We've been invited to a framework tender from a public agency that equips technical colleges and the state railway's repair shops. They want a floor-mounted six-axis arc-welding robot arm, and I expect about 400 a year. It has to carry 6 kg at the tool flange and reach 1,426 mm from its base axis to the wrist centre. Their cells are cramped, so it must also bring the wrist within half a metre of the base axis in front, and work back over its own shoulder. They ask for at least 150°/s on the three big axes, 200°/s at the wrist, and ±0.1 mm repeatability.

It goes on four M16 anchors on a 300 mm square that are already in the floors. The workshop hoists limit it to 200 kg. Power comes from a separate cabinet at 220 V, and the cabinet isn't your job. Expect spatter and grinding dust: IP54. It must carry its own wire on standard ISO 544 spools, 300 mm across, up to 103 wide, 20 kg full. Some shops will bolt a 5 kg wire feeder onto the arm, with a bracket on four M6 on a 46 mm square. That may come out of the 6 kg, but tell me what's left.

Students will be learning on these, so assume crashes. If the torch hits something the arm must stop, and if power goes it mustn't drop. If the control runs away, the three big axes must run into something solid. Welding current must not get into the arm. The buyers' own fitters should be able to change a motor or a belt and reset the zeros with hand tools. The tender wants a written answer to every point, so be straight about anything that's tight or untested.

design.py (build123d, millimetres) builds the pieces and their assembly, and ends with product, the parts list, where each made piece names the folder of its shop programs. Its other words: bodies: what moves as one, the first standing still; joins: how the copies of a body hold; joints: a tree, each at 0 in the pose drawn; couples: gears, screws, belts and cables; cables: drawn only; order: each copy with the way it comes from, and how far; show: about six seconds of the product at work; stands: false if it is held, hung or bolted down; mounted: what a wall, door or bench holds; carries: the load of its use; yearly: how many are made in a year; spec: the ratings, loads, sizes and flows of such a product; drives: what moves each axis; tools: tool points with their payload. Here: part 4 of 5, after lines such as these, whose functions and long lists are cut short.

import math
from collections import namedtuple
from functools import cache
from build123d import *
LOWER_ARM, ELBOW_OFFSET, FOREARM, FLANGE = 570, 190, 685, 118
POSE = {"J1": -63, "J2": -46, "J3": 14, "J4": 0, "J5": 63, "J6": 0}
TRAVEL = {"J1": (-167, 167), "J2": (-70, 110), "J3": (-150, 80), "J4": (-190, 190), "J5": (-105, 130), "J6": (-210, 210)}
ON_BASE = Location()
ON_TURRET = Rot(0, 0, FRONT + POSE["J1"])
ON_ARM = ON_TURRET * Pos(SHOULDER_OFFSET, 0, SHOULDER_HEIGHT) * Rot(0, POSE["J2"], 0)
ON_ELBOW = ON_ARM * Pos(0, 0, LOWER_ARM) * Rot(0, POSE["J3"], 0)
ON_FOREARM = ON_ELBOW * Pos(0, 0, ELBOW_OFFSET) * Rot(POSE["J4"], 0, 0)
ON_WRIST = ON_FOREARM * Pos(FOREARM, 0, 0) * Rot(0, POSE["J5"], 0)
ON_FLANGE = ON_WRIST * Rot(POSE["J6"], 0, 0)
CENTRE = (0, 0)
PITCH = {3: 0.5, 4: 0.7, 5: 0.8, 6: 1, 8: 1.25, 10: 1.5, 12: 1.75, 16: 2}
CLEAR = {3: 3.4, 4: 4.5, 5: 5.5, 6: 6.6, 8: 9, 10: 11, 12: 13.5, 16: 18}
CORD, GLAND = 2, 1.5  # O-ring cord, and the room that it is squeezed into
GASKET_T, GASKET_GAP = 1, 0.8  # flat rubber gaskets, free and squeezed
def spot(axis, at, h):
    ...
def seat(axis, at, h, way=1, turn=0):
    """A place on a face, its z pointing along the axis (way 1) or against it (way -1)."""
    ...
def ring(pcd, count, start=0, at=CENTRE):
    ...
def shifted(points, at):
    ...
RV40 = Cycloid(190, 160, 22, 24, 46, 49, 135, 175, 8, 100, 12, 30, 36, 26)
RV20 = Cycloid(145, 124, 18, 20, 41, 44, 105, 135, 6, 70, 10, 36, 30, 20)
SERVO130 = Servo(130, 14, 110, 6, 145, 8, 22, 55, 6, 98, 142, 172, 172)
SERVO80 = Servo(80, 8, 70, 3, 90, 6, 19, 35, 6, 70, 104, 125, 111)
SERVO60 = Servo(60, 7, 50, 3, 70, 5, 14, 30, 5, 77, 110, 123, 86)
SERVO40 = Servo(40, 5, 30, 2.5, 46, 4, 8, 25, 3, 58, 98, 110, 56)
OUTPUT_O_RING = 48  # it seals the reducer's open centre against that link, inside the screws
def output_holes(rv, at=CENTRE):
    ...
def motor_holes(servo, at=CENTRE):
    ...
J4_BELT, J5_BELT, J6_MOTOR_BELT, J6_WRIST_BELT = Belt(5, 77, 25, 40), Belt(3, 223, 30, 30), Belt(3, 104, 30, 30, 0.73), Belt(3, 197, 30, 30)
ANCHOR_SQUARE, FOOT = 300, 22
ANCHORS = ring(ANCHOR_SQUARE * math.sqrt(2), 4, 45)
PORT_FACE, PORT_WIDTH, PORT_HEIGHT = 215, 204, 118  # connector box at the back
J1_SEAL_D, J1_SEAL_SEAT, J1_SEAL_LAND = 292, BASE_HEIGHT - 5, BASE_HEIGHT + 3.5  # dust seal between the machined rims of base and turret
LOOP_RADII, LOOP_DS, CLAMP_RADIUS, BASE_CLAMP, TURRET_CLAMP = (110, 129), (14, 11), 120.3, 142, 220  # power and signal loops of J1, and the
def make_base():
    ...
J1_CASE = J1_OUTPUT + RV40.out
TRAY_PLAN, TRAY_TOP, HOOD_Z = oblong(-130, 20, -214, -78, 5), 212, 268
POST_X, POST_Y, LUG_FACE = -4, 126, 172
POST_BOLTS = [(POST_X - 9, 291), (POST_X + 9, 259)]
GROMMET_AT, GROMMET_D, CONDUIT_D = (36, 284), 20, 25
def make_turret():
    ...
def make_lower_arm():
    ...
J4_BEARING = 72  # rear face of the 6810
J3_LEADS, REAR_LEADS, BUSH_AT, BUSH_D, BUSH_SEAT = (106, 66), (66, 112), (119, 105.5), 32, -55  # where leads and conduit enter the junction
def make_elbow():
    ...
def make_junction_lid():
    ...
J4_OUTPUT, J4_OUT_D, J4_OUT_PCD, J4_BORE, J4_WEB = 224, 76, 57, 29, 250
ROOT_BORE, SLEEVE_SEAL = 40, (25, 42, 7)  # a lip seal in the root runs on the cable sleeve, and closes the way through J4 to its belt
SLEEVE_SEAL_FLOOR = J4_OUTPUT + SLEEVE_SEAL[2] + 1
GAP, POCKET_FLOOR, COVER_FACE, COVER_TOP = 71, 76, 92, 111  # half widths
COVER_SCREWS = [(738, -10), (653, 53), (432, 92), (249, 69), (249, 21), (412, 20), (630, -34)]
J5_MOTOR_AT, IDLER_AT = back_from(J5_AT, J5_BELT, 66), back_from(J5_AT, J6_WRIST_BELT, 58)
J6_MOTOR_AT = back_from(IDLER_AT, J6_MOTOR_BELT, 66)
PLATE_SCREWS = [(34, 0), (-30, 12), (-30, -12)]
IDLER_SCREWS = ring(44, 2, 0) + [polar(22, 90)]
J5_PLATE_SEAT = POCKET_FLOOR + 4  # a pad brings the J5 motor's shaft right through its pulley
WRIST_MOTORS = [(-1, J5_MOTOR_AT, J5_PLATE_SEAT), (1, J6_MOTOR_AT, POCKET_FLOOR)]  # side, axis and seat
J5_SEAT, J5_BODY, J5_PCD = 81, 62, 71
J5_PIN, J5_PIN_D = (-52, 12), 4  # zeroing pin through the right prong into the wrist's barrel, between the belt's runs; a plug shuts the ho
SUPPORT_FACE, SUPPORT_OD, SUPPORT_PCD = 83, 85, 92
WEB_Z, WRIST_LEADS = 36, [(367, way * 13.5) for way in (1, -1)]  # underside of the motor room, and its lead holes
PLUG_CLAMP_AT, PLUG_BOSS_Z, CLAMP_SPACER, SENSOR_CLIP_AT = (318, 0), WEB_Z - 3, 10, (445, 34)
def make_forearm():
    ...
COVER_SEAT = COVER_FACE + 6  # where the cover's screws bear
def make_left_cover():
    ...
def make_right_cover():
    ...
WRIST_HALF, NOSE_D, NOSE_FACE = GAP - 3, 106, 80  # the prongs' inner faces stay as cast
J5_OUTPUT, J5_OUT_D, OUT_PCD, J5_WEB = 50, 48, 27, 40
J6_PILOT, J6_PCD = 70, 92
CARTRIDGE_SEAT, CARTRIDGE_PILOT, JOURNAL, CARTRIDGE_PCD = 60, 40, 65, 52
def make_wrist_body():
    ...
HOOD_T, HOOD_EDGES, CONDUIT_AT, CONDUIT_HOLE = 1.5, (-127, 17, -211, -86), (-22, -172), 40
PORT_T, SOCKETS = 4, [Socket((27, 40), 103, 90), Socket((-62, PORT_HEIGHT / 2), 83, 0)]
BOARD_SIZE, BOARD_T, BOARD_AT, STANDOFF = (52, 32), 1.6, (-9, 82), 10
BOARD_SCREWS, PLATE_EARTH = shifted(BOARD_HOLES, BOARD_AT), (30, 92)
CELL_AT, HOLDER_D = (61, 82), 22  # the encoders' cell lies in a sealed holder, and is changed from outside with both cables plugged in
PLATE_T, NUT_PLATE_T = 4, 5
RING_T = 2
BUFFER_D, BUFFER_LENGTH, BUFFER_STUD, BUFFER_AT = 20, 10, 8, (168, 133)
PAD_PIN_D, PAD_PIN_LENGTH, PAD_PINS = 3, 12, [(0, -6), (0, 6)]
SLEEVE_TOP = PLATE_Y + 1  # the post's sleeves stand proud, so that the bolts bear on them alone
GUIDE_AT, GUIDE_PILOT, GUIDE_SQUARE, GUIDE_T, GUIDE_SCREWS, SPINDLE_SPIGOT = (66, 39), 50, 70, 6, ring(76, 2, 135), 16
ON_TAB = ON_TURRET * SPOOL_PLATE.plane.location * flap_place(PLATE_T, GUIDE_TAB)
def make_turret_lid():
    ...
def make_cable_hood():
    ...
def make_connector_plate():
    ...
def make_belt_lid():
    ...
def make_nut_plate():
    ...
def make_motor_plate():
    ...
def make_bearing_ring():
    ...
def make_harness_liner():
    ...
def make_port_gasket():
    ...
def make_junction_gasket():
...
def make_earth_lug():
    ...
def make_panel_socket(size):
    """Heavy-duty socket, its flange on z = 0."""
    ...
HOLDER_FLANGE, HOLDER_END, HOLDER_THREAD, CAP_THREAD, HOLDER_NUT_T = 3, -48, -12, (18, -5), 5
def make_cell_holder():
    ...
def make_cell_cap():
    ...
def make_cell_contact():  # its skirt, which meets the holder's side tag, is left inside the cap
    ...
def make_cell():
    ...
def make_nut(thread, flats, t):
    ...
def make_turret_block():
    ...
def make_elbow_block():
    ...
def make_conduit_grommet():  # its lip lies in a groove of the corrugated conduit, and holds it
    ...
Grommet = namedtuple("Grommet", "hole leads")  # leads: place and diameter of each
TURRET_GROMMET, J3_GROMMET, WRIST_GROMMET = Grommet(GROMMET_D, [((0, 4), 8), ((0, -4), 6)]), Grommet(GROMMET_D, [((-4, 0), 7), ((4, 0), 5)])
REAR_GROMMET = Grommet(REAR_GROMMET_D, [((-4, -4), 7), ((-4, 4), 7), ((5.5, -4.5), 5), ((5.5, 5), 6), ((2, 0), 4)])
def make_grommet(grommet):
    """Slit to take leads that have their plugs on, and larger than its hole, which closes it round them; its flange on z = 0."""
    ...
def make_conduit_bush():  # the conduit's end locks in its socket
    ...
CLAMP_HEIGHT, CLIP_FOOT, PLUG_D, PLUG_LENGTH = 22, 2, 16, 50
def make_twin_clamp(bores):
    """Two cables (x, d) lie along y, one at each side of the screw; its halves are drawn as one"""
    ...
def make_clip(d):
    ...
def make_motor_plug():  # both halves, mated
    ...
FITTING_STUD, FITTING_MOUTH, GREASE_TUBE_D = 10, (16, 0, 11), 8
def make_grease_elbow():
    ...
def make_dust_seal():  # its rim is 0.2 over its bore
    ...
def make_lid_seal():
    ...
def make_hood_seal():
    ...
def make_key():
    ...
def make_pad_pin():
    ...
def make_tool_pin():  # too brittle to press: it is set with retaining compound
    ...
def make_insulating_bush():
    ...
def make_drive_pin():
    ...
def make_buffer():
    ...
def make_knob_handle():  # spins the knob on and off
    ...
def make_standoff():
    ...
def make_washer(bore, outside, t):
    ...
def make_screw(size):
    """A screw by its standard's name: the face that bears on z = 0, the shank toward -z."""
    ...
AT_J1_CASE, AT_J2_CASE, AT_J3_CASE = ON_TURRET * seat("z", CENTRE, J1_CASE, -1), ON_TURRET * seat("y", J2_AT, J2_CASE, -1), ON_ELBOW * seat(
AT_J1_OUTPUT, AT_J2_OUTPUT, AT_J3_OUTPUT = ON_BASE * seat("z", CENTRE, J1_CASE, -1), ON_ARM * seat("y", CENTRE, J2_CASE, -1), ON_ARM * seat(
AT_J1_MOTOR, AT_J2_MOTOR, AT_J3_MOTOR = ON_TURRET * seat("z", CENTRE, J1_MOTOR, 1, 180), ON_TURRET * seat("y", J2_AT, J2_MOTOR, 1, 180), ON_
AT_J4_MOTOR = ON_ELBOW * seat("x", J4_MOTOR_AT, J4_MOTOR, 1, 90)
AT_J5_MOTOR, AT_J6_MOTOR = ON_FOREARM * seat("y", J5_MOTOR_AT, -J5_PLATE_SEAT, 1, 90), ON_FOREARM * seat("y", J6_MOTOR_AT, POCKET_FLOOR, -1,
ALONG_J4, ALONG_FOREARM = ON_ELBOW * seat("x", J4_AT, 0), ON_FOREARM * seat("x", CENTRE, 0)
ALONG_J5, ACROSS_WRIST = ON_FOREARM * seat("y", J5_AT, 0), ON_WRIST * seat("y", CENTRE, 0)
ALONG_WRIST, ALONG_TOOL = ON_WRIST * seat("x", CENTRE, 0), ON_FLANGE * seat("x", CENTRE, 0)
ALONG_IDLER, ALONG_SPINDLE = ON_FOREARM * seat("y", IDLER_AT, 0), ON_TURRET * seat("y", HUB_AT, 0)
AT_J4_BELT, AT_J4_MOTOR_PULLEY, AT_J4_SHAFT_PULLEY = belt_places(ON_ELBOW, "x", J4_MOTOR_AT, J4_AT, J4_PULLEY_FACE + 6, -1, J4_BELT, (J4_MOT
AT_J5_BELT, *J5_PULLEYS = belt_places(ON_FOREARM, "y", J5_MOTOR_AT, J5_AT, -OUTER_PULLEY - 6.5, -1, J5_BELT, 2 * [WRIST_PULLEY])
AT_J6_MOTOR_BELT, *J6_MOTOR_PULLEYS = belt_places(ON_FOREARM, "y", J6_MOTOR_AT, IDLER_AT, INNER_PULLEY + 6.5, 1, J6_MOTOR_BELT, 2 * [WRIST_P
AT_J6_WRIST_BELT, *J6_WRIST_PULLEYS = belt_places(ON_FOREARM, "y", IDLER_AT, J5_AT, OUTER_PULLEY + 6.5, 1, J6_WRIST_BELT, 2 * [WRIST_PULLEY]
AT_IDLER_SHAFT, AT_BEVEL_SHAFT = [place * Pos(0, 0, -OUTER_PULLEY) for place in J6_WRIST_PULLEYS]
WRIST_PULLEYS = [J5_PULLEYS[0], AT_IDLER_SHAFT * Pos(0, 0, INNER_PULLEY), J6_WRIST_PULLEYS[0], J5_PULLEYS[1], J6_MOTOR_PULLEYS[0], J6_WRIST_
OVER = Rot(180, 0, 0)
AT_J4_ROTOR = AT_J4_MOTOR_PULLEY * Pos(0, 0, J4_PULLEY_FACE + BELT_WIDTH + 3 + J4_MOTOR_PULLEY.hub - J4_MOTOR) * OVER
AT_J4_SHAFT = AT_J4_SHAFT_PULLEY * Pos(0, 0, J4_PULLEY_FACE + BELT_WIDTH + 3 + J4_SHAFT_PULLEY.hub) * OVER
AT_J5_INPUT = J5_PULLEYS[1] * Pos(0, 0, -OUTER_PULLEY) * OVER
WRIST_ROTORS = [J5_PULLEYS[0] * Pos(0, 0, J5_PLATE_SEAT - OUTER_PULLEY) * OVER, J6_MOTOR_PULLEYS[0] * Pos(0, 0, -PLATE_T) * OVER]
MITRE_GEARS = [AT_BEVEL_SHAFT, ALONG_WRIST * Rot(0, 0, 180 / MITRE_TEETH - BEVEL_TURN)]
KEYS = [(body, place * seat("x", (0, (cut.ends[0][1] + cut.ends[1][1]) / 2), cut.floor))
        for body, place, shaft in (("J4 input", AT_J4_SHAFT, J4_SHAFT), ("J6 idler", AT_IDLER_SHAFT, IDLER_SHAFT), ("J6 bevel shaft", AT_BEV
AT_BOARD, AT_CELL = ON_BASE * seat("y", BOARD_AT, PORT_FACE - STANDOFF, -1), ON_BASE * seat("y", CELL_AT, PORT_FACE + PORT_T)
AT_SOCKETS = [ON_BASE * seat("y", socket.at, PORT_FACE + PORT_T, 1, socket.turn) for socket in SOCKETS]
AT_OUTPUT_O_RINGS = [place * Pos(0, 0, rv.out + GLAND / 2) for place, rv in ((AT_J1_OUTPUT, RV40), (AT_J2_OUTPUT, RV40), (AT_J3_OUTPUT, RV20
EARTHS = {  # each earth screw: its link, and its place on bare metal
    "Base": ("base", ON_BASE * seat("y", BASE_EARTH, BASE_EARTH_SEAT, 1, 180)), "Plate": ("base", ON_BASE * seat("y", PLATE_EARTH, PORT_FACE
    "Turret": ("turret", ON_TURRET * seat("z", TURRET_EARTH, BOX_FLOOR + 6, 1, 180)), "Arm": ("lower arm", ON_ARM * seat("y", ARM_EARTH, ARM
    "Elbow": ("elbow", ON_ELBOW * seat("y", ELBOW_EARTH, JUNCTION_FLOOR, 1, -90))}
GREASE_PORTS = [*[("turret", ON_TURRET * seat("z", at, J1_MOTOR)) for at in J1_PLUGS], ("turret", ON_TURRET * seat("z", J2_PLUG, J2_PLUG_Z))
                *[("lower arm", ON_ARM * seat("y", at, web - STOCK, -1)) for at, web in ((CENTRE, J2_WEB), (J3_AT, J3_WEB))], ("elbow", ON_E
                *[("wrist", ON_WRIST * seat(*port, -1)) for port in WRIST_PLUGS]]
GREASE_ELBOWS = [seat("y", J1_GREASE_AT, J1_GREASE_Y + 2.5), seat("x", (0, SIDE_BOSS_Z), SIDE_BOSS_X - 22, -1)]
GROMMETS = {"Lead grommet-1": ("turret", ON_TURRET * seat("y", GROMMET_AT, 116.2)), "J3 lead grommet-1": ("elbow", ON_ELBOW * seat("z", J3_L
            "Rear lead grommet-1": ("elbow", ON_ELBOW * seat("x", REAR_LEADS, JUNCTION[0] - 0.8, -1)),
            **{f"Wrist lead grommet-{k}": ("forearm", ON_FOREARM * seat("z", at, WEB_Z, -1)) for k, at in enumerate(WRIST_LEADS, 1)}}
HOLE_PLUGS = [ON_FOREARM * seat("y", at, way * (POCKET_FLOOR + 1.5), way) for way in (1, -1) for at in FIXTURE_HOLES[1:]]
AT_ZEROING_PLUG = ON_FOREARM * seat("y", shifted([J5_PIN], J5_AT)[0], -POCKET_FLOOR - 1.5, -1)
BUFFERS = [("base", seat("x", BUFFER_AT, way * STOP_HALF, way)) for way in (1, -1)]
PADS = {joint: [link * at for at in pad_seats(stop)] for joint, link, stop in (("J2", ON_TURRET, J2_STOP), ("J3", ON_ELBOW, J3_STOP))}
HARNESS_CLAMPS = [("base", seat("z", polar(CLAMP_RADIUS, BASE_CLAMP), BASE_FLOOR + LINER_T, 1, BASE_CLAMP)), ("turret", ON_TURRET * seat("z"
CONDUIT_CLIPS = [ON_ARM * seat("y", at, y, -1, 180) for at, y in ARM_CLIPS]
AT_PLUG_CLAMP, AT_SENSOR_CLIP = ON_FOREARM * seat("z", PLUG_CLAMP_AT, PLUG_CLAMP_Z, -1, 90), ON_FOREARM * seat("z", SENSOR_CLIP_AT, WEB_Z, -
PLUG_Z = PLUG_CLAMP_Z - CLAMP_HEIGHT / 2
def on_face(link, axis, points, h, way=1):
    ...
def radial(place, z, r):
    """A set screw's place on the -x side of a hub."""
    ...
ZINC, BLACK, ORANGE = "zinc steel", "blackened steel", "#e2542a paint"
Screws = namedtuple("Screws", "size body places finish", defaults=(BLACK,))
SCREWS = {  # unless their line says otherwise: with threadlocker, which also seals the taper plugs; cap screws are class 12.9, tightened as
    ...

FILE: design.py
    "Bearing ring screw": Screws("ISO4762 M3x8", "forearm", on_face(ALONG_J5, "z", ring(SUPPORT_PCD, 4, 45), SUPPORT_FACE + RING_T)),
    "J5 motor screw": Screws("ISO4762 M4x10", "forearm", on_face(AT_J5_MOTOR, "z", motor_holes(SERVO40), SERVO40.flange)),
    "J6 motor screw": Screws("ISO4762 M4x10", "forearm", on_face(AT_J6_MOTOR, "z", motor_holes(SERVO40), SERVO40.flange)),
    "J5 plate screw": Screws("ISO4762 M4x12", "forearm", on_face(ON_FOREARM, "y", shifted(PLATE_SCREWS, J5_MOTOR_AT), -J5_PLATE_SEAT - PLATE_T, -1)),
    "J6 plate screw": Screws("ISO4762 M4x12", "forearm", on_face(ON_FOREARM, "y", shifted(PLATE_SCREWS, J6_MOTOR_AT), INNER_PULLEY)),
    "Idler screw": Screws("ISO7380 M4x12", "forearm", on_face(ON_FOREARM, "y", shifted(IDLER_SCREWS, IDLER_AT), INNER_PULLEY)),
    "Pulley set screw": Screws("ISO4026 M4x8", None, [radial(place, WRIST_PULLEY.screw_z, set_screw_reach(WRIST_PULLEY)[1] - SLIP / 2 * (k in (1, 2, 5))) for k, place in enumerate(WRIST_PULLEYS)]),
    "Gear set screw": Screws("ISO4026 M4x6", None, [radial(place, MITRE_SCREW_Z, (MITRE_HUB - slip) / 2) for place, slip in zip(MITRE_GEARS, (SLIP, 0))]),
    "Left cover screw": Screws("ISO4762 M4x14", "forearm", on_face(ON_FOREARM, "y", COVER_SCREWS, COVER_SEAT), ORANGE),
    "Right cover screw": Screws("ISO4762 M4x14", "forearm", on_face(ON_FOREARM, "y", COVER_SCREWS, -COVER_SEAT, -1), ORANGE),
    "J6 unit screw": Screws("ISO4762 M4x16", "wrist", on_face(ALONG_WRIST, "z", J6_UNIT.holes, NOSE_FACE + 7), ORANGE),
    "Flange screw": Screws("ISO4762 M5x12", "flange", on_face(ALONG_TOOL, "z", ring(OUT_PCD, 6), FLANGE_WEB)),
    "Adapter screw": Screws("ISO4762 M4x20", "flange", on_face(ALONG_TOOL, "z", TOOL_SCREWS, ADAPTER_WEB), ZINC),  # tightened as on plastics: they bear on the insulating bushes
    "Sensor set screw": Screws("ISO4027 M5x16", "flange", [ALONG_TOOL * seat(axis, (0, SET_SCREW_Z), way * ((SENSOR_SPIGOT - SLIP) / 2 - GROOVE_DEPTH + GROOVE_OFFSET + 16.5), way) for axis, way in SET_SCREW_SIDES], ZINC),
}


def placed(places, shape):
    return [place * shape for place in places]


def fitted(name):
    return placed(SCREWS[name].places, make_screw(SCREWS[name].size))


if __name__ == "__main__":
    rv40_case, rv40_output, rv40_gear = make_cycloid_case(RV40), make_cycloid_output(RV40), make_input_gear(RV40, SERVO130)
    main_motors, wrist_motors = [AT_J1_MOTOR, AT_J2_MOTOR], [AT_J5_MOTOR, AT_J6_MOTOR]
    idler_bearings, bevel_bearings = [ALONG_IDLER * Pos(0, 0, z) for z in IDLER_BEARINGS], [ACROSS_WRIST * Pos(0, 0, z) for z in BEVEL_BEARINGS]
    assembly = Compound(children=[
        ON_BASE * make_base(),  # Base-1
        ON_TURRET * make_turret(),  # Turret-1
        ON_ARM * make_lower_arm(),  # Lower arm-1
        ON_ELBOW * make_elbow(),  # Elbow-1
        ON_FOREARM * make_forearm(),  # Forearm-1
        ON_WRIST * make_wrist_body(),  # Wrist body-1
        ON_FOREARM * make_left_cover(),  # Left cover-1
        ON_FOREARM * make_right_cover(),  # Right cover-1
        ON_ELBOW * make_junction_lid(),  # Junction lid-1
        ON_ELBOW * make_belt_lid(),  # Belt lid-1
        ON_TURRET * make_turret_lid(),  # Turret lid-1
        ON_TURRET * make_cable_hood(),  # Cable hood-1
        ON_BASE * make_connector_plate(),  # Connector plate-1
        ON_BASE * make_stop_block(),  # Stop block-1
        ON_TURRET * make_j2_stop_plate(),  # J2 stop plate-1
        ON_ELBOW * make_j3_stop_plate(),  # J3 stop plate-1
        *placed(PADS["J2"], make_j2_stop_pad()),  # J2 stop pad
        *placed(PADS["J3"], make_j3_stop_pad()),  # J3 stop pad
        *placed([place * Pos(*at) for place in PADS["J2"] for at in PAD_PINS], make_pad_pin()),  # J2 pad pin
        *placed([place * Pos(*at) for place in PADS["J3"] for at in PAD_PINS], make_pad_pin()),  # J3 pad pin
        *placed([place for _, place in BUFFERS], make_buffer()),  # Stop buffer
        *placed(on_face(ON_BASE, "z", ANCHORS, FOOT), make_washer(13, 35, 3)),  # Anchor washer
        AT_SOCKETS[0] * make_panel_socket(SOCKETS[0]),  # Power socket-1
        AT_SOCKETS[1] * make_panel_socket(SOCKETS[1]),  # Panel socket-1
        AT_CELL * make_cell_holder(),  # Cell holder-1
        AT_CELL * Pos(0, 0, -PORT_T - HOLDER_NUT_T) * make_nut(HOLDER_D, 27, HOLDER_NUT_T),  # Cell holder nut-1
        AT_CELL * make_cell(),  # Encoder cell-1
        AT_CELL * make_cell_cap(),  # Cell holder cap-1
        AT_CELL * make_cell_contact(),  # Cell holder contact-1
        ON_BASE * make_port_gasket(),  # Port gasket-1
        ON_ELBOW * make_junction_gasket(),  # Junction gasket-1
        ON_ELBOW * make_belt_lid_gasket(),  # Belt lid gasket-1
        *placed([ON_FOREARM * Pos(0, way * (COVER_FACE + GASKET_GAP / 2)) for way in (1, -1)], make_cover_gasket()),  # Cover gasket
        ON_TURRET * make_lid_seal(),  # Lid seal-1
        ON_TURRET * make_hood_seal(),  # Hood seal-1
        ON_BASE * make_dust_seal(),  # J1 dust seal-1
        *placed(HOLE_PLUGS, make_grommet(Grommet(5.5, []))),  # Hole plug
        AT_ZEROING_PLUG * make_grommet(Grommet(J5_PIN_D, [])),  # Zeroing plug-1
        ON_BASE * make_harness_liner(),  # Harness liner-1
        *placed([place for _, place in HARNESS_CLAMPS], make_twin_clamp([(r - CLAMP_RADIUS, d) for r, d in zip(LOOP_RADII, LOOP_DS)])),  # Harness clamp
        *placed(CONDUIT_CLIPS, make_clip(CONDUIT_D)),  # Conduit clip
        AT_SENSOR_CLIP * make_clip(4),  # Lead clip-1
        AT_PLUG_CLAMP * make_twin_clamp([(y, PLUG_D) for _, y in WRIST_LEADS]),  # Plug clamp-1
        AT_PLUG_CLAMP * Pos(0, 0, -CLAMP_SPACER) * make_washer(CLEAR[4], 15, CLAMP_SPACER),  # Clamp spacer-1
        *placed(on_face(ON_FOREARM, "x", [(y, PLUG_Z) for _, y in WRIST_LEADS], PLUG_CLAMP_AT[0]), make_motor_plug()),  # Wrist motor plug
        *placed(GREASE_ELBOWS, make_grease_elbow()),  # Grease elbow
        *placed([place for _, place in KEYS], make_key()),  # Shaft key
        *placed(on_face(ON_BASE, "y", BOARD_SCREWS, PORT_FACE, -1), make_standoff()),  # Standoff
        *placed([place for _, place in EARTHS.values()], make_washer(4.3, 8, LUG_T)),  # Earth lock washer
        *placed([place * Pos(0, 0, LUG_T) for _, place in EARTHS.values()], make_earth_lug()),  # Earth lug
        *placed(AT_OUTPUT_O_RINGS, make_o_ring(OUTPUT_O_RING)),  # Output O-ring
        AT_BOARD * make_battery_board(),  # Battery board-1
        *placed([AT_J1_CASE, AT_J2_CASE], rv40_case),  # RV40 case
        *placed([AT_J1_OUTPUT, AT_J2_OUTPUT], rv40_output),  # RV40 output
        *placed(main_motors, rv40_gear),  # RV40 input gear
        *placed([place * Pos(0, 0, -RV40.pilot_length - GLAND / 2) for place in (AT_J1_CASE, AT_J2_CASE)], make_o_ring(RV40.pilot - 2 * CORD - 1)),  # RV40 O-ring
        *placed(main_motors, make_servo_stator(SERVO130)),  # Servo 130 stator
        *placed(main_motors, make_servo_brake(SERVO130)),  # Servo 130 brake and encoder
        *placed([place * Pos(*at) for place in main_motors for at in SERVO_HEADS[130]], make_servo_screw_head(6.4)),  # Servo 130 case screw
        *placed(main_motors, make_servo_rotor(SERVO130)),  # Servo 130 rotor
        *placed([place * Pos(0, 0, -GLAND / 2) for place in main_motors], make_o_ring(SERVO130.pilot)),  # Servo 130 O-ring
        ON_TURRET * make_turret_block(),  # Turret connector block-1
        ON_TURRET * seat("z", CONDUIT_AT, HOOD_Z) * make_conduit_grommet(),  # Conduit grommet-1
        GROMMETS["Lead grommet-1"][1] * make_grommet(TURRET_GROMMET),  # Lead grommet-1
        GROMMETS["J3 lead grommet-1"][1] * make_grommet(J3_GROMMET),  # J3 lead grommet-1
        GROMMETS["Rear lead grommet-1"][1] * make_grommet(REAR_GROMMET),  # Rear lead grommet-1
        *placed(on_face(ON_FOREARM, "z", WRIST_LEADS, WEB_Z, -1), make_grommet(WRIST_GROMMET)),  # Wrist lead grommet
        ON_ELBOW * seat("y", BUSH_AT, BUSH_SEAT, -1) * make_conduit_bush(),  # Conduit bush-1
        ON_TURRET * make_spool_post(),  # Spool post-1
        *placed(on_face(ON_TURRET, "y", POST_BOLTS, POST_Y), make_post_sleeve()),  # Post sleeve
        ON_TURRET * make_spool_plate(),  # Spool plate-1
        *placed(on_face(ON_TURRET, "y", POST_BOLTS, SLEEVE_TOP), make_washer(10.5, 20, 2)),  # Post washer
        ALONG_SPINDLE * make_spool_spindle(),  # Spool spindle-1
        ALONG_SPINDLE * make_spool_cover(),  # Spool cover-1
        ALONG_SPINDLE * make_spool_hub(),  # Spool hub-1
        ALONG_SPINDLE * Pos(0, 0, DRAG_FLOOR) * make_washer(20.2, 28, DRAG_T),  # Drag washer-1
        ALONG_SPINDLE * Pos(0, 0, DRAG_FLOOR + DRAG_T) * make_drag_spring(),  # Drag spring-1
        ALONG_SPINDLE * Pos(0, 0, DRAG_NUT - SPRING_WASHER_T) * make_washer(17, 30, SPRING_WASHER_T),  # Drag nut washer-1
        ALONG_SPINDLE * Pos(0, 0, DRAG_NUT) * make_nut(DRAG_THREAD, 24, DRAG_NUT_T),  # Drag nut-1
        ALONG_SPINDLE * Pos(*DRIVE_PIN_AT) * make_drive_pin(),  # Spool drive pin-1
        ALONG_SPINDLE * make_spool_knob(),  # Spool knob-1
        ALONG_SPINDLE * Pos(*HANDLE_AT, KNOB_FACE) * make_knob_handle(),  # Knob handle-1
        ON_TAB * Pos(*GUIDE_AT) * make_wire_guide(),  # Wire guide-1
        AT_J3_CASE * make_cycloid_case(RV20),  # RV20 case-1
        AT_J3_OUTPUT * make_cycloid_output(RV20),  # RV20 output-1
        AT_J3_MOTOR * make_input_gear(RV20, SERVO80),  # RV20 input gear-1
        AT_J3_CASE * Pos(0, 0, -RV20.pilot_length - GLAND / 2) * make_o_ring(RV20.pilot - 2 * CORD - 1),  # RV20 O-ring-1
        AT_J3_MOTOR * make_servo_stator(SERVO80),  # Servo 80 stator-1
        AT_J3_MOTOR * make_servo_brake(SERVO80),  # Servo 80 brake and encoder-1
        *placed([AT_J3_MOTOR * Pos(*at) for at in SERVO_HEADS[80]], make_servo_screw_head(4.5)),  # Servo 80 case screw
        AT_J3_MOTOR * make_servo_rotor(SERVO80),  # Servo 80 rotor-1
        AT_J3_MOTOR * Pos(0, 0, -GLAND / 2) * make_o_ring(SERVO80.pilot),  # Servo 80 O-ring-1
        ON_ELBOW * make_elbow_block(),  # Elbow connector block-1
        AT_J4_MOTOR * make_servo_stator(SERVO60),  # Servo 60 stator-1
        AT_J4_MOTOR * make_servo_brake(SERVO60),  # Servo 60 brake and encoder-1
        *placed([AT_J4_MOTOR * Pos(*at) for at in SERVO_HEADS[60]], make_servo_screw_head(4.5)),  # Servo 60 case screw
        AT_J4_ROTOR * make_servo_rotor(SERVO60),  # Servo 60 rotor-1
        ON_ELBOW * make_nut_plate(),  # Nut plate-1
        AT_J4_MOTOR_PULLEY * make_pulley(J4_MOTOR_PULLEY),  # J4 motor pulley-1
        AT_J4_SHAFT_PULLEY * make_pulley(J4_SHAFT_PULLEY),  # J4 shaft pulley-1
        AT_J4_BELT * make_belt(J4_BELT),  # J4 belt-1
        AT_J4_SHAFT * make_j4_shaft(),  # J4 shaft-1
        ALONG_J4 * Pos(0, 0, J4_BEARING) * make_bearing_ring_of("6810", False),  # 6810 inner ring-1
        ALONG_J4 * Pos(0, 0, J4_BEARING) * make_bearing_ring_of("6810", True),  # 6810 outer ring-1
        ALONG_J4 * make_wave_case(J4_UNIT),  # J4 unit case-1
        ALONG_FOREARM * make_wave_output(J4_UNIT),  # J4 unit output-1
        AT_J4_SHAFT * make_wave_input(J4_UNIT),  # J4 unit input-1
        ON_ELBOW * make_cable_sleeve(),  # Cable sleeve-1
        ALONG_J4 * Pos(0, 0, SLEEVE_BACK - GLAND / 2) * make_o_ring(SLEEVE_O_RING),  # Sleeve O-ring-1
        ALONG_FOREARM * Pos(0, 0, SLEEVE_SEAL_FLOOR) * OVER * make_sleeve_seal(),  # Sleeve seal-1
        *placed(wrist_motors, make_servo_stator(SERVO40)),  # Servo 40 stator
        *placed(wrist_motors, make_servo_brake(SERVO40)),  # Servo 40 brake and encoder
        *placed(WRIST_ROTORS, make_servo_rotor(SERVO40)),  # Servo 40 rotor
        *placed([ON_FOREARM * seat("y", at, way * floor, way) for way, at, floor in WRIST_MOTORS], make_motor_plate()),  # Motor plate
        *placed(WRIST_PULLEYS[:3], make_pulley(WRIST_PULLEY)),  # Wrist pulley
        *placed(WRIST_PULLEYS[3:], make_pulley(PLAIN_PULLEY)),  # Plain wrist pulley
        AT_J5_BELT * make_belt(J5_BELT),  # J5 belt-1
        AT_J6_MOTOR_BELT * make_belt(J6_MOTOR_BELT),  # J6 motor belt-1

        AT_J6_WRIST_BELT * make_belt(J6_WRIST_BELT),  # J6 wrist belt-1
        ALONG_IDLER * make_idler_seat(),  # Idler seat-1
        AT_IDLER_SHAFT * make_idler_shaft(),  # Idler shaft-1
        *placed(idler_bearings, make_bearing_ring_of("688", False)),  # 688 inner ring
        *placed(idler_bearings, make_bearing_ring_of("688", True)),  # 688 outer ring
        ALONG_J5 * make_wave_case(J5_UNIT),  # J5 unit case-1
        ACROSS_WRIST * make_wave_output(J5_UNIT),  # J5 unit output-1
        AT_J5_INPUT * make_wave_input(J5_UNIT),  # J5 unit input-1
        ALONG_J5 * Pos(0, 0, SUPPORT_FACE - 10) * make_bearing_ring_of("6813", False),  # 6813 inner ring-1
        ALONG_J5 * Pos(0, 0, SUPPORT_FACE - 10) * make_bearing_ring_of("6813", True),  # 6813 outer ring-1
        ON_FOREARM * make_bearing_ring(),  # Bearing retainer-1
        ACROSS_WRIST * make_bevel_cartridge(),  # Bevel cartridge-1
        AT_BEVEL_SHAFT * make_bevel_shaft(),  # Bevel shaft-1
        *placed(bevel_bearings, make_bearing_ring_of("6900", False)),  # 6900 inner ring
        *placed(bevel_bearings, make_bearing_ring_of("6900", True)),  # 6900 outer ring
        ACROSS_WRIST * Pos(0, 0, SUPPORT_FACE) * Rot(180, 0, 0) * make_shaft_seal(),  # Shaft seal-1
        *placed(MITRE_GEARS, make_mitre_gear()),  # Mitre gear
        ALONG_WRIST * make_wave_case(J6_UNIT),  # J6 unit case-1
        ALONG_TOOL * make_wave_output(J6_UNIT),  # J6 unit output-1
        MITRE_GEARS[1] * make_wave_input(J6_UNIT),  # J6 unit input-1
        ACROSS_WRIST * Pos(0, 0, CARTRIDGE_SEAT - GLAND / 2) * make_o_ring(CARTRIDGE_PILOT),  # Cartridge O-ring-1
        ALONG_WRIST * Pos(0, 0, NOSE_FACE - GLAND / 2) * make_o_ring(J6_PILOT),  # J6 unit O-ring-1
        ALONG_TOOL * make_tool_flange(),  # Tool flange-1
        ALONG_TOOL * Pos(*TOOL_PIN, FLANGE - 8) * make_tool_pin(),  # Tool pin-1
        ALONG_TOOL * make_insulating_disc(),  # Insulating disc-1
        *placed(on_face(ALONG_TOOL, "z", TOOL_SCREWS, 0), make_insulating_bush()),  # Insulating bush
        ALONG_TOOL * make_sensor_adapter(),  # Sensor adapter-1
        ALONG_TOOL * make_sensor_body(),  # Sensor body-1
        ALONG_TOOL * make_sensor_boot(),  # Sensor boot-1
        ALONG_TOOL * make_sensor_tip(),  # Sensor torch seat-1
        *fitted("Stop screw"),  # Stop screw
        *fitted("J2 stop screw"),  # J2 stop screw
        *fitted("J3 stop screw"),  # J3 stop screw
        *fitted("Anchor bolt"),  # Anchor bolt
        *fitted("Liner screw"),  # Liner screw
        *fitted("Harness clamp screw"),  # Harness clamp screw
        *fitted("Plug clamp screw"),  # Plug clamp screw
        *fitted("Conduit clip screw"),  # Conduit clip screw
        *fitted("Lead clip screw"),  # Lead clip screw
        *fitted("Conduit bush screw"),  # Conduit bush screw
        *fitted("Side plug"),  # Side plug
        *fitted("Connector plate screw"),  # Connector plate screw
        *fitted("Base earth screw"),  # Base earth screw
        *fitted("Plate earth screw"),  # Plate earth screw
        *fitted("Turret earth screw"),  # Turret earth screw
        *fitted("Arm earth screw"),  # Arm earth screw
        *fitted("Elbow earth screw"),  # Elbow earth screw
        *fitted("Grease plug"),  # Grease plug
        *fitted("Socket screw"),  # Socket screw
        *fitted("Board screw"),  # Board screw
        *fitted("J1 output screw"),  # J1 output screw
        *fitted("J1 case screw"),  # J1 case screw
        *fitted("J1 motor screw"),  # J1 motor screw
        *fitted("J1 gear screw"),  # J1 gear screw
        *fitted("J2 case screw"),  # J2 case screw
        *fitted("J2 motor screw"),  # J2 motor screw
        *fitted("J2 gear screw"),  # J2 gear screw
        *fitted("J2 output screw"),  # J2 output screw
        *fitted("Turret block screw"),  # Turret block screw
        *fitted("Turret lid screw"),  # Turret lid screw
        *fitted("Hood screw"),  # Hood screw
        *fitted("Post bolt"),  # Post bolt
        *fitted("Spool cover screw"),  # Spool cover screw
        *fitted("Guide screw"),  # Guide screw
        *fitted("Arm boss screw"),  # Arm boss screw
        *fitted("J3 output screw"),  # J3 output screw
        *fitted("J3 case screw"),  # J3 case screw
        *fitted("J3 motor screw"),  # J3 motor screw
        *fitted("J3 gear screw"),  # J3 gear screw
        *fitted("Elbow block screw"),  # Elbow block screw
        *fitted("Junction lid screw"),  # Junction lid screw
        *fitted("J4 unit screw"),  # J4 unit screw
        *fitted("J4 shaft screw"),  # J4 shaft screw
        *fitted("J4 motor screw"),  # J4 motor screw
        *fitted("J4 motor set screw"),  # J4 motor set screw
        *fitted("J4 shaft set screw"),  # J4 shaft set screw
        *fitted("Belt lid screw"),  # Belt lid screw
        *fitted("Sleeve screw"),  # Sleeve screw
        *fitted("J4 output screw"),  # J4 output screw
        *fitted("J5 unit screw"),  # J5 unit screw
        *fitted("J5 output screw"),  # J5 output screw
        *fitted("Cartridge screw"),  # Cartridge screw
        *fitted("Bearing ring screw"),  # Bearing ring screw
        *fitted("J5 motor screw"),  # J5 motor screw
        *fitted("J6 motor screw"),  # J6 motor screw
        *fitted("J5 plate screw"),  # J5 plate screw
        *fitted("J6 plate screw"),  # J6 plate screw
        *fitted("Idler screw"),  # Idler screw
        *fitted("Pulley set screw"),  # Pulley set screw
        *fitted("Gear set screw"),  # Gear set screw
        *fitted("Left cover screw"),  # Left cover screw
        *fitted("Right cover screw"),  # Right cover screw
        *fitted("J6 unit screw"),  # J6 unit screw
        *fitted("Flange screw"),  # Flange screw
        *fitted("Adapter screw"),  # Adapter screw
        *fitted("Sensor set screw"),  # Sensor set screw
    ])


# ---------------------------------------------------------------- the product
def point(link, *at):
    return list((link * Pos(*at)).position)


def way_of(link, *vector):
    return list((link * Pos(*vector)).position - link.position)


def every(name, count=None):
    return [f"{name}-{k + 1}" for k in range(count or len(SCREWS[name].places))]


def made(material, finish, *names, **more):
    return {name: {"folder": name.lower().replace(" ", "_"), "material": material, "finish": finish, **more} for name in names}


def bought(what, material, parts):
    """The parts of one bought unit: name, and finish, grams and threads."""
    return {name: {"bought": what, "material": material, "finish": finish, "grams": grams, **({"threads": threads[0]} if threads else {})} for name, (finish, grams, *threads) in parts.items()}


def threads(axis, points, d, start, end, male=False, pitch=None):
    return [{"male": male, "d": d, "pitch": pitch or PITCH[d], "from": list(spot(axis, at, start)), "to": list(spot(axis, at, end))} for at in points]


def servo_parts(servo, what, body, grams):
    shaft = threads("z", [CENTRE], 6, -servo.shaft_length, GEAR_SCREW_DEPTH - servo.shaft_length) if servo.frame >= 80 else None
    return bought(f"AC servo motor {servo.frame} frame, {what}, 220 V, with thermal protector, 24 V brake and 17-bit absolute encoder, keyed shaft {servo.shaft} x {servo.shaft_length}" + ", flying lead" * (servo is SERVO40), "steel", {
        f"Servo {servo.frame} stator": (body, grams[0]), f"Servo {servo.frame} brake and encoder": ("black paint", grams[1]), f"Servo {servo.frame} rotor": ("bright steel", grams[2], *([shaft] if shaft else [])),
        **({f"Servo {servo.frame} case screw": (ZINC, 1 if servo is SERVO130 else 0.3)} if servo.frame in SERVO_HEADS else {})})


def cycloid_parts(name, rv, what, grams):
    return bought(f"cycloidal reducer {what}, with main bearings, seal and input gear", "alloy steel", {
        f"{name} case": (ORANGE, grams[0]), f"{name} output": ("grey steel", grams[1], threads("z", output_holes(rv), rv.out_m, rv.out, rv.out - OUTPUT_THREAD)), f"{name} input gear": ("bright steel", grams[2])})


def wave_parts(joint, unit, what, finish, grams):
    (points, d, depth), face = unit.threads, unit.output[-1][1]
    inner = [threads("z", unit.input_threads[0], unit.input_threads[1], unit.input[0], unit.input[0] + unit.input_threads[2])] if unit.input_threads else []
    return bought(f"strain wave reducer, {what}, with crossed roller bearing", "alloy steel", {
        f"{joint} unit case": (finish, grams[0]), f"{joint} unit output": ("bright steel", grams[1], threads("z", points, d, face, face - depth)), f"{joint} unit input": ("bright steel", grams[2], *inner)})


def pulley_part(name, pulley, grams):
    hole = threads("x", [(0, pulley.screw_z)], pulley.screw, -set_screw_reach(pulley)[1], -pulley.bore / 2)
    kind = "flanged" if pulley.flanged else "plain"
    return bought(f"{kind} pulley for round-tooth belt, pitch {pulley.pitch}, {pulley.teeth} teeth, 9 wide, bore {pulley.bore}, with keyway and set screw hole", "aluminium 6061", {name: ("aluminium", grams, hole)})


def belt_part(name, belt):
    return {name: {"bought": f"timing belt round-tooth {belt.pitch} mm, 9 wide, endless, {belt.pitch * belt.teeth} long, {belt.teeth} teeth", "material": "rubber", "finish": "black rubber",
                   "grams": round(0.007 * belt.pitch ** 2 * belt.teeth, 1), "flexible": True}}


def screw_part(screws):
    if screws.size.startswith("DIN906"):
        return {"bought": "taper screw plug DIN906 M10x1, steel, hexagon socket 5", "material": "mild steel S235", "finish": screws.finish, "grams": 3.8, "threads": threads("z", [CENTRE], 10, 0, -8, True, 1)}
    if screws.size.startswith("ISO4027"):
        return {"bought": "cone point set screw ISO4027 M5x16", "material": "alloy steel", "finish": screws.finish, "grams": 2, "threads": threads("z", [CENTRE], 5, 0, -14, True)}
    return {"bought": screws.size, "finish": screws.finish}


GREY = "#b9bcb0 paint"
HOLDER_CAP = "screw cap M18x1 of the holder, with its seal and brass contact"
PIECES = {
    **made("cast iron", "black paint", "Base"),
    **made("ductile iron", ORANGE, "Turret", "Lower arm"),
    **made("aluminium A356", ORANGE, "Elbow", "Forearm", "Wrist body", "Left cover", "Right cover", "Junction lid"),
    **made("steel DC01", ORANGE, "Turret lid", "Cable hood"),
    **made("aluminium 5052-H32", ORANGE, "Belt lid"),
    **made("structural steel S355", ORANGE, "J2 stop plate", "J3 stop plate"),
    **made("rubber NBR", "black rubber", "Port gasket"),
    **made("rubber NBR", "#e2542a rubber", "Junction gasket", "Belt lid gasket", "Cover gasket"),
    **made("phenolic laminate", "black plastic", "Insulating disc"),
    **made("mild steel S235", "black paint", "Connector plate", "Stop block"),
    **made("mild steel S235", ZINC, "Nut plate", "Motor plate", "Bearing retainer"),
    **made("mild steel S235", GREY, "Spool post", "Post sleeve", "Spool spindle"),
    **made("structural steel S355", GREY, "Spool plate"),  # 200 N at its guide gives 200 MPa
    **made("spring steel", "bright steel", "Drag spring"),
    **made("steel C45", BLACK, "J4 shaft", "Bevel shaft", "Idler shaft", "Tool flange"),
    **made("aluminium 7075-T6", "aluminium", "Bevel cartridge"),
    **made("aluminium 6061-T6", "aluminium", "Idler seat", "Sensor adapter"),
    **made("acetal (POM)", "black plastic", "Spool hub", "Spool knob", "Wire guide", "Harness liner"),
    **made("PC", "clear", "Spool cover"),
    **made("PA6", "white plastic", "Cable sleeve"),
    **made("FR4", "green plastic", "Battery board"),
    **made("TPU", "#e2542a plastic", "J2 stop pad", "J3 stop pad"),
    **servo_parts(SERVO130, "2 kW, 6.4 N m, 3000 rpm, 9 A", "black paint", (5400, 1900, 1500)),
    **servo_parts(SERVO80, "750 W, 2.39 N m, 3000 rpm, 4.5 A", "aluminium", (1900, 850, 550)),
    **servo_parts(SERVO60, "400 W, 1.27 N m, 3000 rpm rated and 5000 at most, 2.8 A", "aluminium", (1000, 450, 250)),
    **servo_parts(SERVO40, "100 W, 0.32 N m, 3000 rpm rated and 5000 at most, 1.1 A", "aluminium", (380, 230, 90)),
    **cycloid_parts("RV40", RV40, "40E, 105 to 1, 412 N m", (3700, 5600, 320)),
    **cycloid_parts("RV20", RV20, "20E, 105 to 1, 167 N m", (1900, 2800, 190)),
    **wave_parts("J4", J4_UNIT, "hollow unit 25, 50 to 1, 39 N m, bore 29", "grey steel", (1430, 420, 200)),
    **wave_parts("J5", J5_UNIT, "input shaft unit 17, 100 to 1, 24 N m", "grey steel", (500, 190, 90)),
    **wave_parts("J6", J6_UNIT, "input shaft unit 20, 50 to 1, 25 N m", ORANGE, (850, 280, 140)),
    **pulley_part("Wrist pulley", WRIST_PULLEY, 18), **pulley_part("Plain wrist pulley", PLAIN_PULLEY, 16),
    **pulley_part("J4 motor pulley", J4_MOTOR_PULLEY, 38), **pulley_part("J4 shaft pulley", J4_SHAFT_PULLEY, 55),
    **belt_part("J4 belt", J4_BELT), **belt_part("J5 belt", J5_BELT), **belt_part("J6 motor belt", J6_MOTOR_BELT), **belt_part("J6 wrist belt", J6_WRIST_BELT),
    **bought("mitre gear, module 1.5, 24 teeth, hardened, bore 10 with keyway", "alloy steel", {"Mitre gear": ("bright steel", 75, threads("x", [(0, MITRE_SCREW_Z)], 4, -MITRE_HUB / 2, -5))}),
    **{f"{size} {ring_name} ring": {"bought": f"BEARING {size}"} for size in ("688", "6900") for ring_name in ("inner", "outer")},
    **bought("thin section bearing 50 x 65 x 7, radial, 2RS sealed and greased, C3, 6.1 kN", "bearing steel", {"6810 inner ring": ("bright steel", 20), "6810 outer ring": ("bright steel", 32)}),
    **bought("thin section bearing 65 x 85 x 10, radial, 2RS sealed and greased, C3, 11.9 kN", "bearing steel", {"6813 inner ring": ("bright steel", 48), "6813 outer ring": ("bright steel", 80)}),
    **bought("rotary shaft seal 12 x 22 x 7, type A, nbr", "rubber", {"Shaft seal": ("black rubber", 4.1)}),
    **bought("rotary shaft seal {} x {} x {}, type AS, nbr".format(*SLEEVE_SEAL), "rubber", {"Sleeve seal": ("black rubber", 13)}),
    **{f"{name} O-ring": {"bought": f"ORING {bore}x{CORD}"} for name, bore in (("RV40", RV40.pilot - 2 * CORD - 1), ("RV20", RV20.pilot - 2 * CORD - 1), ("Servo 130", SERVO130.pilot), ("Servo 80", SERVO80.pilot),
                                                                                  ("Output", OUTPUT_O_RING), ("Cartridge", CARTRIDGE_PILOT), ("J6 unit", J6_PILOT), ("Sleeve", SLEEVE_O_RING))},
    **bought("torch collision sensor, spring-loaded, 24 V break contact, grooved spigot with index pin", "aluminium", {"Sensor body": ("aluminium", 620), "Sensor boot": ("black rubber", 160), "Sensor torch seat": ("bright steel", 11)}),
    **bought("heavy-duty panel socket, size 16B, keyed, frame with two earth terminals and four modules: three of 3 x 40 A + 4 x 10 A, one of 12 x 10 A, 250 V", "aluminium", {"Power socket": ("grey paint", 290)}),
    **bought("heavy-duty panel socket, size 10B, keyed, 42 contacts and earth, 250 V 10 A", "aluminium", {"Panel socket": ("grey paint", 210)}),
    **bought("panel-mount holder for one AA cell, M22x1, with panel seal, contact spring and solder tags, IP67", "PA6", {
        "Cell holder": ("black plastic", 11, threads("z", [CENTRE], HOLDER_D, 0, HOLDER_THREAD, True, 1) + threads("z", [CENTRE], CAP_THREAD[0], HOLDER_FLANGE, CAP_THREAD[1] - 2, False, 1))}),
    **bought(HOLDER_CAP, "PA6", {"Cell holder cap": ("black plastic", 5, threads("z", [CENTRE], CAP_THREAD[0], HOLDER_FLANGE, CAP_THREAD[1], True, 1))}),
    **bought(HOLDER_CAP, "brass", {"Cell holder contact": ("brass", 1.5)}),
    **bought("panel nut M22x1, 27 across", "brass", {"Cell holder nut": ("brass", 10, threads("z", [CENTRE], HOLDER_D, 0, HOLDER_NUT_T, False, 1))}),
    **bought("primary cell ER14505, size AA, 3.6 V 2.4 Ah", "steel", {"Encoder cell": ("white plastic", 18)}),
    **bought("harness connector block, keyed plugs, 12 contacts of 40 A and 76 of 10 A, 400 V", "PA6", {"Turret connector block": ("white plastic", 110)}),
    **bought("harness connector block, keyed plugs, 8 contacts of 16 A and 50 of 5 A, 250 V", "PA6", {"Elbow connector block": ("white plastic", 55)}),
    **bought("rubber grommet for a 40 mm hole and a 25 conduit, 1.5 mm panel", "rubber", {"Conduit grommet": ("black rubber", 22)}),
    **{name: {"bought": f"slit sealing grommet for a {grommet.hole} mm hole, for leads of " + ", ".join(str(d) for _, d in grommet.leads), "material": "rubber", "finish": "black rubber", "grams": 3}
       for name, grommet in (("Lead grommet", TURRET_GROMMET), ("J3 lead grommet", J3_GROMMET), ("Rear lead grommet", REAR_GROMMET), ("Wrist lead grommet", WRIST_GROMMET))},
    **bought("rubber blanking plug for a 5.5 mm hole", "rubber", {"Hole plug": ("black rubber", 0.4)}),
    **bought(f"rubber blanking plug for a {J5_PIN_D} mm hole", "rubber", {"Zeroing plug": ("black rubber", 0.3)}),
    **bought("flanged locking fitting for a 25 corrugated conduit, IP66", "PA6", {"Conduit bush": ("black plastic", 14)}),
    **bought("self-adhesive closed-cell EPDM foam strip 6 x 3, 900 long", "foam", {"Lid seal": ("black rubber", 2.5)}),
    **bought("self-adhesive closed-cell EPDM foam strip 6 x 3, 500 long", "foam", {"Hood seal": ("black rubber", 1.4)}),
    **bought(f"axial lip seal for a {J1_SEAL_D} bore, nbr", "rubber", {"J1 dust seal": ("black rubber", 27)}),
    **bought("twin cable clamp in two halves, 14 and 11", "PP", {"Harness clamp": ("black plastic", 8)}),
    **bought("twin cable clamp in two halves, 16 and 16", "PP", {"Plug clamp": ("black plastic", 10)}),
    **bought("spacer sleeve 4.5 x 15 x 10", "PA6", {"Clamp spacer": ("black plastic", 1.8)}),
    **bought("rubber-lined cable clip DIN 3016, 25", "steel", {"Conduit clip": (ZINC, 12)}),
    **bought("rubber-lined cable clip DIN 3016, 4", "steel", {"Lead clip": (ZINC, 3.5)}),
    **bought("in-line circular connector 16, keyed, 14 contacts, 250 V 5 A, IP67, mated pair", "PA6", {"Wrist motor plug": ("black plastic", 18)}),
    **bought("push-in swivel elbow, M10x1 taper, for an 8 tube", "brass", {"Grease elbow": ("brass", 22, threads("z", [CENTRE], 10, 0, -FITTING_STUD, True, 1))}),
    **bought("parallel key DIN 6885 A 3 x 3 x 10", "steel C45", {"Shaft key": ("bright steel", 0.7)}),
    **{f"{joint} pad pin": {"bought": "slotted spring pin ISO 8752 3 x 12, heavy duty, 6.32 kN", "material": "spring steel", "finish": "oiled spring steel", "grams": 0.4, "flexible": True} for joint in PADS},
    **bought("zirconia dowel pin 4 e7 x 20", "ceramic", {"Tool pin": ("white plastic", 1.5)}),
    **bought("insulating shoulder bush for M4, glass-filled", "PPS-GF40", {"Insulating bush": ("black plastic", 0.2)}),
    **bought("self-locking thin nut M16, all metal", "steel", {"Drag nut": (ZINC, 19, threads("z", [CENTRE], DRAG_THREAD, 0, DRAG_NUT_T))}),
    **bought("locating pin 9 x 14, M6 stud", "steel", {"Spool drive pin": (BLACK, 8, threads("z", [CENTRE], 6, HUB_FLANGE, HUB_BACK, True))}),
    **bought("large washer 13 x 35 x 3", "steel", {"Anchor washer": (ZINC, 19.5)}),
    "Drag nut washer": {"bought": "ISO7089 M16", "finish": ZINC},
    **bought("polyurethane stop buffer 20 x 10, 65 Shore D, on a steel plate with M6 stud", "TPU", {"Stop buffer": ("black rubber", 9, threads("z", [CENTRE], 6, 0, -BUFFER_STUD, True))}),
    **bought("thumb knob 28, M6 x 12 stud", "steel", {"Knob handle": ("chrome", 24, threads("z", [CENTRE], 6, 0, -HANDLE_STUD, True))}),
    **bought("ring terminal M4 for a 2.5 mm2 earth wire, crimped", "copper", {"Earth lug": ("bright steel", 1)}),
    **bought("serrated lock washer DIN 6798 A 4.3", "spring steel", {"Earth lock washer": (ZINC, 0.2)}),
    **bought("hexagon standoff M3 x 10, male and female", "brass", {"Standoff": ("brass", 2, threads("z", [CENTRE], 3, 0, -PORT_T, True) + threads("z", [CENTRE], 3, STANDOFF, STANDOFF - 6))}),
    "Post washer": {"bought": "ISO7089 M10", "finish": ZINC},
    **bought("shim washer DIN 988, 20 x 28 x 1.5", "spring steel", {"Drag washer": ("bright steel", 3.5)}),
    **{name: screw_part(screws) for name, screws in SCREWS.items()},
}
PIECES["Spool spindle"]["threads"] = [thread for m, end in SPINDLE.outside[-2:] for thread in threads("z", [CENTRE], m, end, RELIEFS[m][2], True)]
PIECES["Spool knob"]["threads"] = threads("z", [CENTRE], SPINDLE_THREAD, KNOB_STOP, KNOB_FACE)


def motor(frame, k=1):
    count = len(SERVO_HEADS.get(frame, ()))
    heads = [f"Servo {frame} case screw-{(k - 1) * count + n + 1}" for n in range(count)]
    return [f"Servo {frame} {part}-{k}" for part in ("rotor", "stator", "brake and encoder")] + heads


def bearing(size, k=1):
    return [f"{size} inner ring-{k}", f"{size} outer ring-{k}"]


PULLEY_COPIES = every("Wrist pulley", 3) + every("Plain wrist pulley", 3)


def pulley_with_screw(*numbers):
    return [copy for k in numbers for copy in (PULLEY_COPIES[k - 1], f"Pulley set screw-{k}")]


def one(*names):
    return [f"{name}-1" for name in names]


BODIES = {
    "base": one("Base", "RV40 output", "Output O-ring"),
    "turret": one("Turret", "Turret lid", "Cable hood", "Turret connector block", "Conduit grommet", "Spool post", "Spool plate", "Spool spindle", "Spool cover", "Drag washer", "Drag spring", "Spool knob",
                  "Knob handle", "Wire guide", "Drag nut washer", "Drag nut", "Lid seal", "Hood seal", "J2 stop plate")
    + [copy for name in ("RV40 case", "RV40 O-ring", "Servo 130 O-ring", "Post sleeve", "Post washer") for copy in every(name, 2)]
    + motor(130, 1)[1:] + motor(130, 2)[1:],
    "lower arm": ["Lower arm-1", "RV40 output-2", "RV20 output-1", "Output O-ring-2", "Output O-ring-3", *every("Conduit clip", 2)],
    "elbow": one("Elbow", "Junction lid", "Belt lid", "RV20 case", "RV20 O-ring", "Servo 80 O-ring", "Elbow connector block", "Nut plate", "J4 belt", "6810 outer ring", "J4 unit case", "Cable sleeve", "Conduit bush")
    + one("Junction gasket", "Belt lid gasket", "Sleeve O-ring", "J3 stop plate") + motor(80)[1:] + motor(60)[1:],
    "forearm": one("Forearm", "Left cover", "Right cover", "J4 unit output", "J5 belt", "J6 motor belt", "J6 wrist belt", "Idler seat", "J5 unit case", "6813 outer ring", "Bearing retainer")
    + motor(40, 1)[1:] + motor(40, 2)[1:] + every("Motor plate", 2) + every("688 outer ring", 2)
    + one("Sleeve seal", "Plug clamp", "Clamp spacer", "Lead clip", "Zeroing plug") + every("Wrist motor plug", 2) + every("Cover gasket", 2) + every("Hole plug", len(HOLE_PLUGS)),
    "wrist": one("Wrist body", "J5 unit output", "6813 inner ring", "Bevel cartridge", "Shaft seal", "J6 unit case", "Cartridge O-ring", "J6 unit O-ring") + every("6900 outer ring", 2),
    "flange": one("J6 unit output", "Tool flange", "Tool pin", "Insulating disc", "Sensor adapter", "Sensor body", "Sensor boot", "Sensor torch seat") + every("Insulating bush", len(TOOL_SCREWS)),
    "J1 rotor": ["Servo 130 rotor-1", "RV40 input gear-1"],
    "J2 rotor": ["Servo 130 rotor-2", "RV40 input gear-2"],
    "J3 rotor": one("Servo 80 rotor", "RV20 input gear"),
    "J4 rotor": one("Servo 60 rotor", "J4 motor pulley"),
    "J4 input": one("J4 unit input", "J4 shaft", "J4 shaft pulley", "6810 inner ring"),
    "J5 rotor": ["Servo 40 rotor-1", *pulley_with_screw(1)],
    "J5 input": ["J5 unit input-1", *pulley_with_screw(4)],
    "J6 rotor": ["Servo 40 rotor-2", *pulley_with_screw(5)],
    "J6 idler": ["Idler shaft-1", *every("688 inner ring", 2), *pulley_with_screw(2, 3)],
    "J6 bevel shaft": one("Bevel shaft", "Mitre gear", "Gear set screw") + every("6900 inner ring", 2) + pulley_with_screw(6),
    "J6 input": ["J6 unit input-1", "Mitre gear-2", "Gear set screw-2"],
    "spool hub": one("Spool hub", "Spool drive pin"),
}
BODIES = {body: copies + [copy for name, screws in SCREWS.items() if screws.body == body for copy in every(name)] for body, copies in BODIES.items()}
for names, places in ((("Earth lock washer", "Earth lug"), EARTHS.values()), (("Grease plug",), GREASE_PORTS), (("Stop buffer",), BUFFERS), (("Shaft key",), KEYS), (("Harness clamp", "Harness clamp screw"), HARNESS_CLAMPS)):
    for k, (body, _) in enumerate(places, 1):
        BODIES[body] += [f"{name}-{k}" for name in names]
for name, (body, _) in GROMMETS.items():
    BODIES[body].append(name)
for joint, body in zip(PADS, ("turret", "elbow")):
    BODIES[body] += every(f"{joint} stop pad", 2) + every(f"{joint} pad pin", 4)


def hinge(name, on, moves, place, axis=(0, 0, 1), **more):
    limits = {"range": [end - POSE[name] for end in TRAVEL[name]]} if name in TRAVEL else {}
    return {"name": name, "type": "hinge", "on": on, "moves": moves, "at": point(place, 0, 0, 0), "axis": way_of(place, *axis), **limits, **more}


X, Y, Z = (1, 0, 0), (0, 1, 0), (0, 0, 1)

JOINTS = [
    hinge("J1", "base", "turret", ON_TURRET * Pos(0, 0, J1_CASE)),
    hinge("J2", "turret", "lower arm", ON_ARM, Y),
    hinge("J3", "lower arm", "elbow", ON_ELBOW, Y),
    hinge("J4", "elbow", "forearm", ON_FOREARM * Pos(J4_OUTPUT, 0, 0), X),
    hinge("J5", "forearm", "wrist", ON_WRIST, Y),
    hinge("J6", "wrist", "flange", ON_FLANGE * Pos(J6_OUTPUT, 0, 0), X),
    *[hinge(name, on, name, place) for name, on, place in (
        ("J1 rotor", "turret", AT_J1_MOTOR), ("J2 rotor", "turret", AT_J2_MOTOR), ("J3 rotor", "elbow", AT_J3_MOTOR), ("J4 rotor", "elbow", AT_J4_MOTOR), ("J4 input", "elbow", ALONG_J4 * Pos(0, 0, J4_INPUT)),
        ("J5 rotor", "forearm", AT_J5_MOTOR), ("J5 input", "forearm", ALONG_J5 * Pos(0, 0, -J5_SEAT)), ("J6 rotor", "forearm", AT_J6_MOTOR * Rot(180, 0, 0)), ("J6 idler", "forearm", ALONG_IDLER * Pos(0, 0, POCKET_FLOOR)),
        ("J6 bevel shaft", "wrist", ACROSS_WRIST * Pos(0, 0, CARTRIDGE_SEAT)), ("J6 input", "wrist", ALONG_WRIST * Pos(0, 0, NOSE_FACE)))],
    hinge("spool hub", "turret", "spool hub", ALONG_SPINDLE * Pos(0, 0, HUB_END), holds_by=["Drag washer-1", "Spool hub-1"]),
]
COUPLES = [
    {"follows": "J1 rotor", "drive": "J1", "ratio": -105, "between": ["RV40 input gear-1", "RV40 output-1"], "unit": True},
    {"follows": "J2 rotor", "drive": "J2", "ratio": 105, "between": ["RV40 input gear-2", "RV40 output-2"], "unit": True},
    {"follows": "J3 rotor", "drive": "J3", "ratio": -105, "between": ["RV20 input gear-1", "RV20 output-1"], "unit": True},
    *[{"follows": f"{joint} input", "drive": joint, "ratio": ratio, "between": one(f"{joint} unit input", f"{joint} unit output"), "unit": True} for joint, ratio in (("J4", -50), ("J5", -100), ("J6", -50))],
    {"follows": "J4 rotor", "drive": "J4 input", "between": ["J4 motor pulley-1", "J4 shaft pulley-1"], "belt": "J4 belt-1"},
    {"follows": "J5 rotor", "drive": "J5 input", "between": ["Wrist pulley-1", "Plain wrist pulley-1"], "belt": "J5 belt-1"},
    {"follows": "J6 bevel shaft", "drive": "J6 input", "ratio": -1, "between": ["Mitre gear-1", "Mitre gear-2"]},
    {"follows": "J6 idler", "drive": "J6 bevel shaft", "between": ["Wrist pulley-3", "Plain wrist pulley-3"], "belt": "J6 wrist belt-1"},  # J5 also turns this belt, one to one, and the controller cancels it
    {"follows": "J6 rotor", "drive": "J6 idler", "between": ["Plain wrist pulley-2", "Wrist pulley-2"], "belt": "J6 motor belt-1"},
]
# At the joint: the lesser of the reducer's rating and motor torque x ratio x efficiency (0.8 cycloidal, 0.7 strain wave, 0.95 a belt or mitre pair); a motor's peak is three times its rating.
# Stretched level with 6 kg, J2 holds 411 N m and J3 154. Their reducers' ratings are for 6000 hours of running: standing, the motors hold 538 and 200 N m for good.
# The 600 N m from there to J2's peak bring it to full speed in about 0.25 s. A 5 kg feeder on its seat counts as 3 kg of the payload. With 6 kg at the torch seat J5 holds 18.7 N m.
# At full speed the motors run at 2960 (J1 to J3), 3730, 4000 and 4330 rpm.
DRIVES = [{"joint": joint, "by": motor(*by)[1::-1], "rated": rated, "peak": peak, "speed": speed, "brake": True, **({"with": "J5"} if joint == "J6" else {})} for joint, by, rated, peak, speed in (
    ("J1", (130, 1), 412, 1029, 169), ("J2", (130, 2), 412, 1029, 169), ("J3", (80, 1), 167, 412, 169), ("J4", (60, 1), 39, 98, 280), ("J5", (40, 1), 21, 54, 240), ("J6", (40, 2), 9.6, 28, 520))]
JOINS = [
    ["Spool plate-1", "Spool post-1", "weld"], ["Spool spindle-1", "Spool plate-1", "weld"], *[[sleeve, "Spool post-1", "weld"] for sleeve in every("Post sleeve", 2)],  # MAG fillets
    ["Conduit grommet-1", "Cable hood-1", "snap"], ["Shaft seal-1", "Bevel cartridge-1", "press"], ["Sleeve seal-1", "Forearm-1", "press"], ["J1 dust seal-1", "Base-1", "press"], ["Tool pin-1", "Tool flange-1", "glue"],
    ["Lid seal-1", "Turret-1", "glue"], ["Hood seal-1", "Turret-1", "glue"], *[[plug, "Plug clamp-1", "clamp"] for plug in every("Wrist motor plug", 2)],
    *[[grommet, f"{link.capitalize()}-1", "press"] for grommet, (link, _) in GROMMETS.items()], *[[plug, "Forearm-1", "press"] for plug in every("Hole plug", len(HOLE_PLUGS)) + one("Zeroing plug")],
    *[[pad, f"{joint} stop plate-1", "glue"] for joint in PADS for pad in every(f"{joint} stop pad", 2)],
    *[[pin, copy, "press"] for joint in PADS for k, pin in enumerate(every(f"{joint} pad pin", 4)) for copy in (f"{joint} stop plate-1", f"{joint} stop pad-{k // 2 + 1}")],
    ["6810 inner ring-1", "J4 shaft-1", "press"], ["6810 outer ring-1", "Elbow-1", "glue"], ["6813 inner ring-1", "Bevel cartridge-1", "press"], ["6813 outer ring-1", "Forearm-1", "glue"],
    *[[ring_copy, seat_copy, "press"] for size, seats in (("6900", one("Bevel shaft", "Bevel cartridge")), ("688", one("Idler shaft", "Idler seat"))) for k in (1, 2) for ring_copy, seat_copy in zip(bearing(size, k), seats)],
]


def put(copies, place=None, way=Z, travel=60):
    """A step of assembly: the copies come from way, in the coordinates of place."""
    return {"put": [copies] if isinstance(copies, str) else copies, **({"from": way_of(place, *way), "travel": travel} if place is not None else {})}


def drive_in(name, k=None, clear=10):
    screws = SCREWS[name]
    return put(every(name)[k - 1] if k else every(name), screws.places[(k or 1) - 1], Z, int(screws.size.split("x")[1]) + clear)


def group(name, *steps):
    return {"group": name, "steps": list(steps)}


def pulley_on(k):
    return put(PULLEY_COPIES[k - 1], WRIST_PULLEYS[k - 1], Z, 30), drive_in("Pulley set screw", k)


def plug_in(*numbers):
    return [drive_in("Grease plug", k, 45) for k in numbers]


def grommets_in(link):
    return [put(name, place, Z, 15) for name, (body, place) in GROMMETS.items() if body == link]


def each_in(name, places, body):
    """Those of a piece's copies that the body carries, each along its own axis."""
    return [put(f"{name}-{k}", place, Z, 15) for k, (owner, place) in enumerate(places, 1) if owner == body]


def earth_on(name):
    k, (_, place) = list(EARTHS).index(name) + 1, EARTHS[name]
    return put(f"Earth lock washer-{k}", place, Z, 40), put(f"Earth lug-{k}", place, Z, 40), drive_in(f"{name} earth screw", clear=30)


def stop_on(joint, place):
    pads = [step for k, at in enumerate(PADS[joint]) for step in (put(every(f"{joint} pad pin", 4)[2 * k:2 * k + 2], at, Z, 10), put(f"{joint} stop pad-{k + 1}", at, Z, 10))]
    return group(f"{joint} stop", put(f"{joint} stop plate-1"), *pads), put(f"@{joint} stop", place, Z, 40), drive_in(f"{joint} stop screw")


def belt_on(name):  # with the motor or idler slid in, the endless belt is hooked over the flanged pulley and slid sideways onto the plain one; then it is tensioned
    return {"put": [f"{name}-1"], "in_place": "threaded"}


def geared_motor(joint, frame, k, gear, place):
    return group(f"{joint} motor", put(motor(frame, k)), put(f"{gear} input gear-{k}", place, DOWN, 60), drive_in(f"{joint} gear screw"))


def wrist_motor(joint, k, pulley, place):
    return (group(f"{joint} motor", put(f"Motor plate-{k}"), put(motor(40, k), place, Z, 35), drive_in(f"{joint} motor screw"), *pulley_on(pulley)),
            put(f"@{joint} motor", place, DOWN, 140), drive_in(f"{joint} plate screw"))


def unit(joint):
    return one(*[f"{joint} unit {part}" for part in ("case", "output", "input")])


DOWN, BACK, RIGHT = (0, 0, -1), (-1, 0, 0), (0, -1, 0)
ORDER = [
    put("Base-1"), group("stop", put("Stop block-1"), *each_in("Stop buffer", BUFFERS, "base")), put("@stop", ON_BASE, Z, 40), drive_in("Stop screw"),
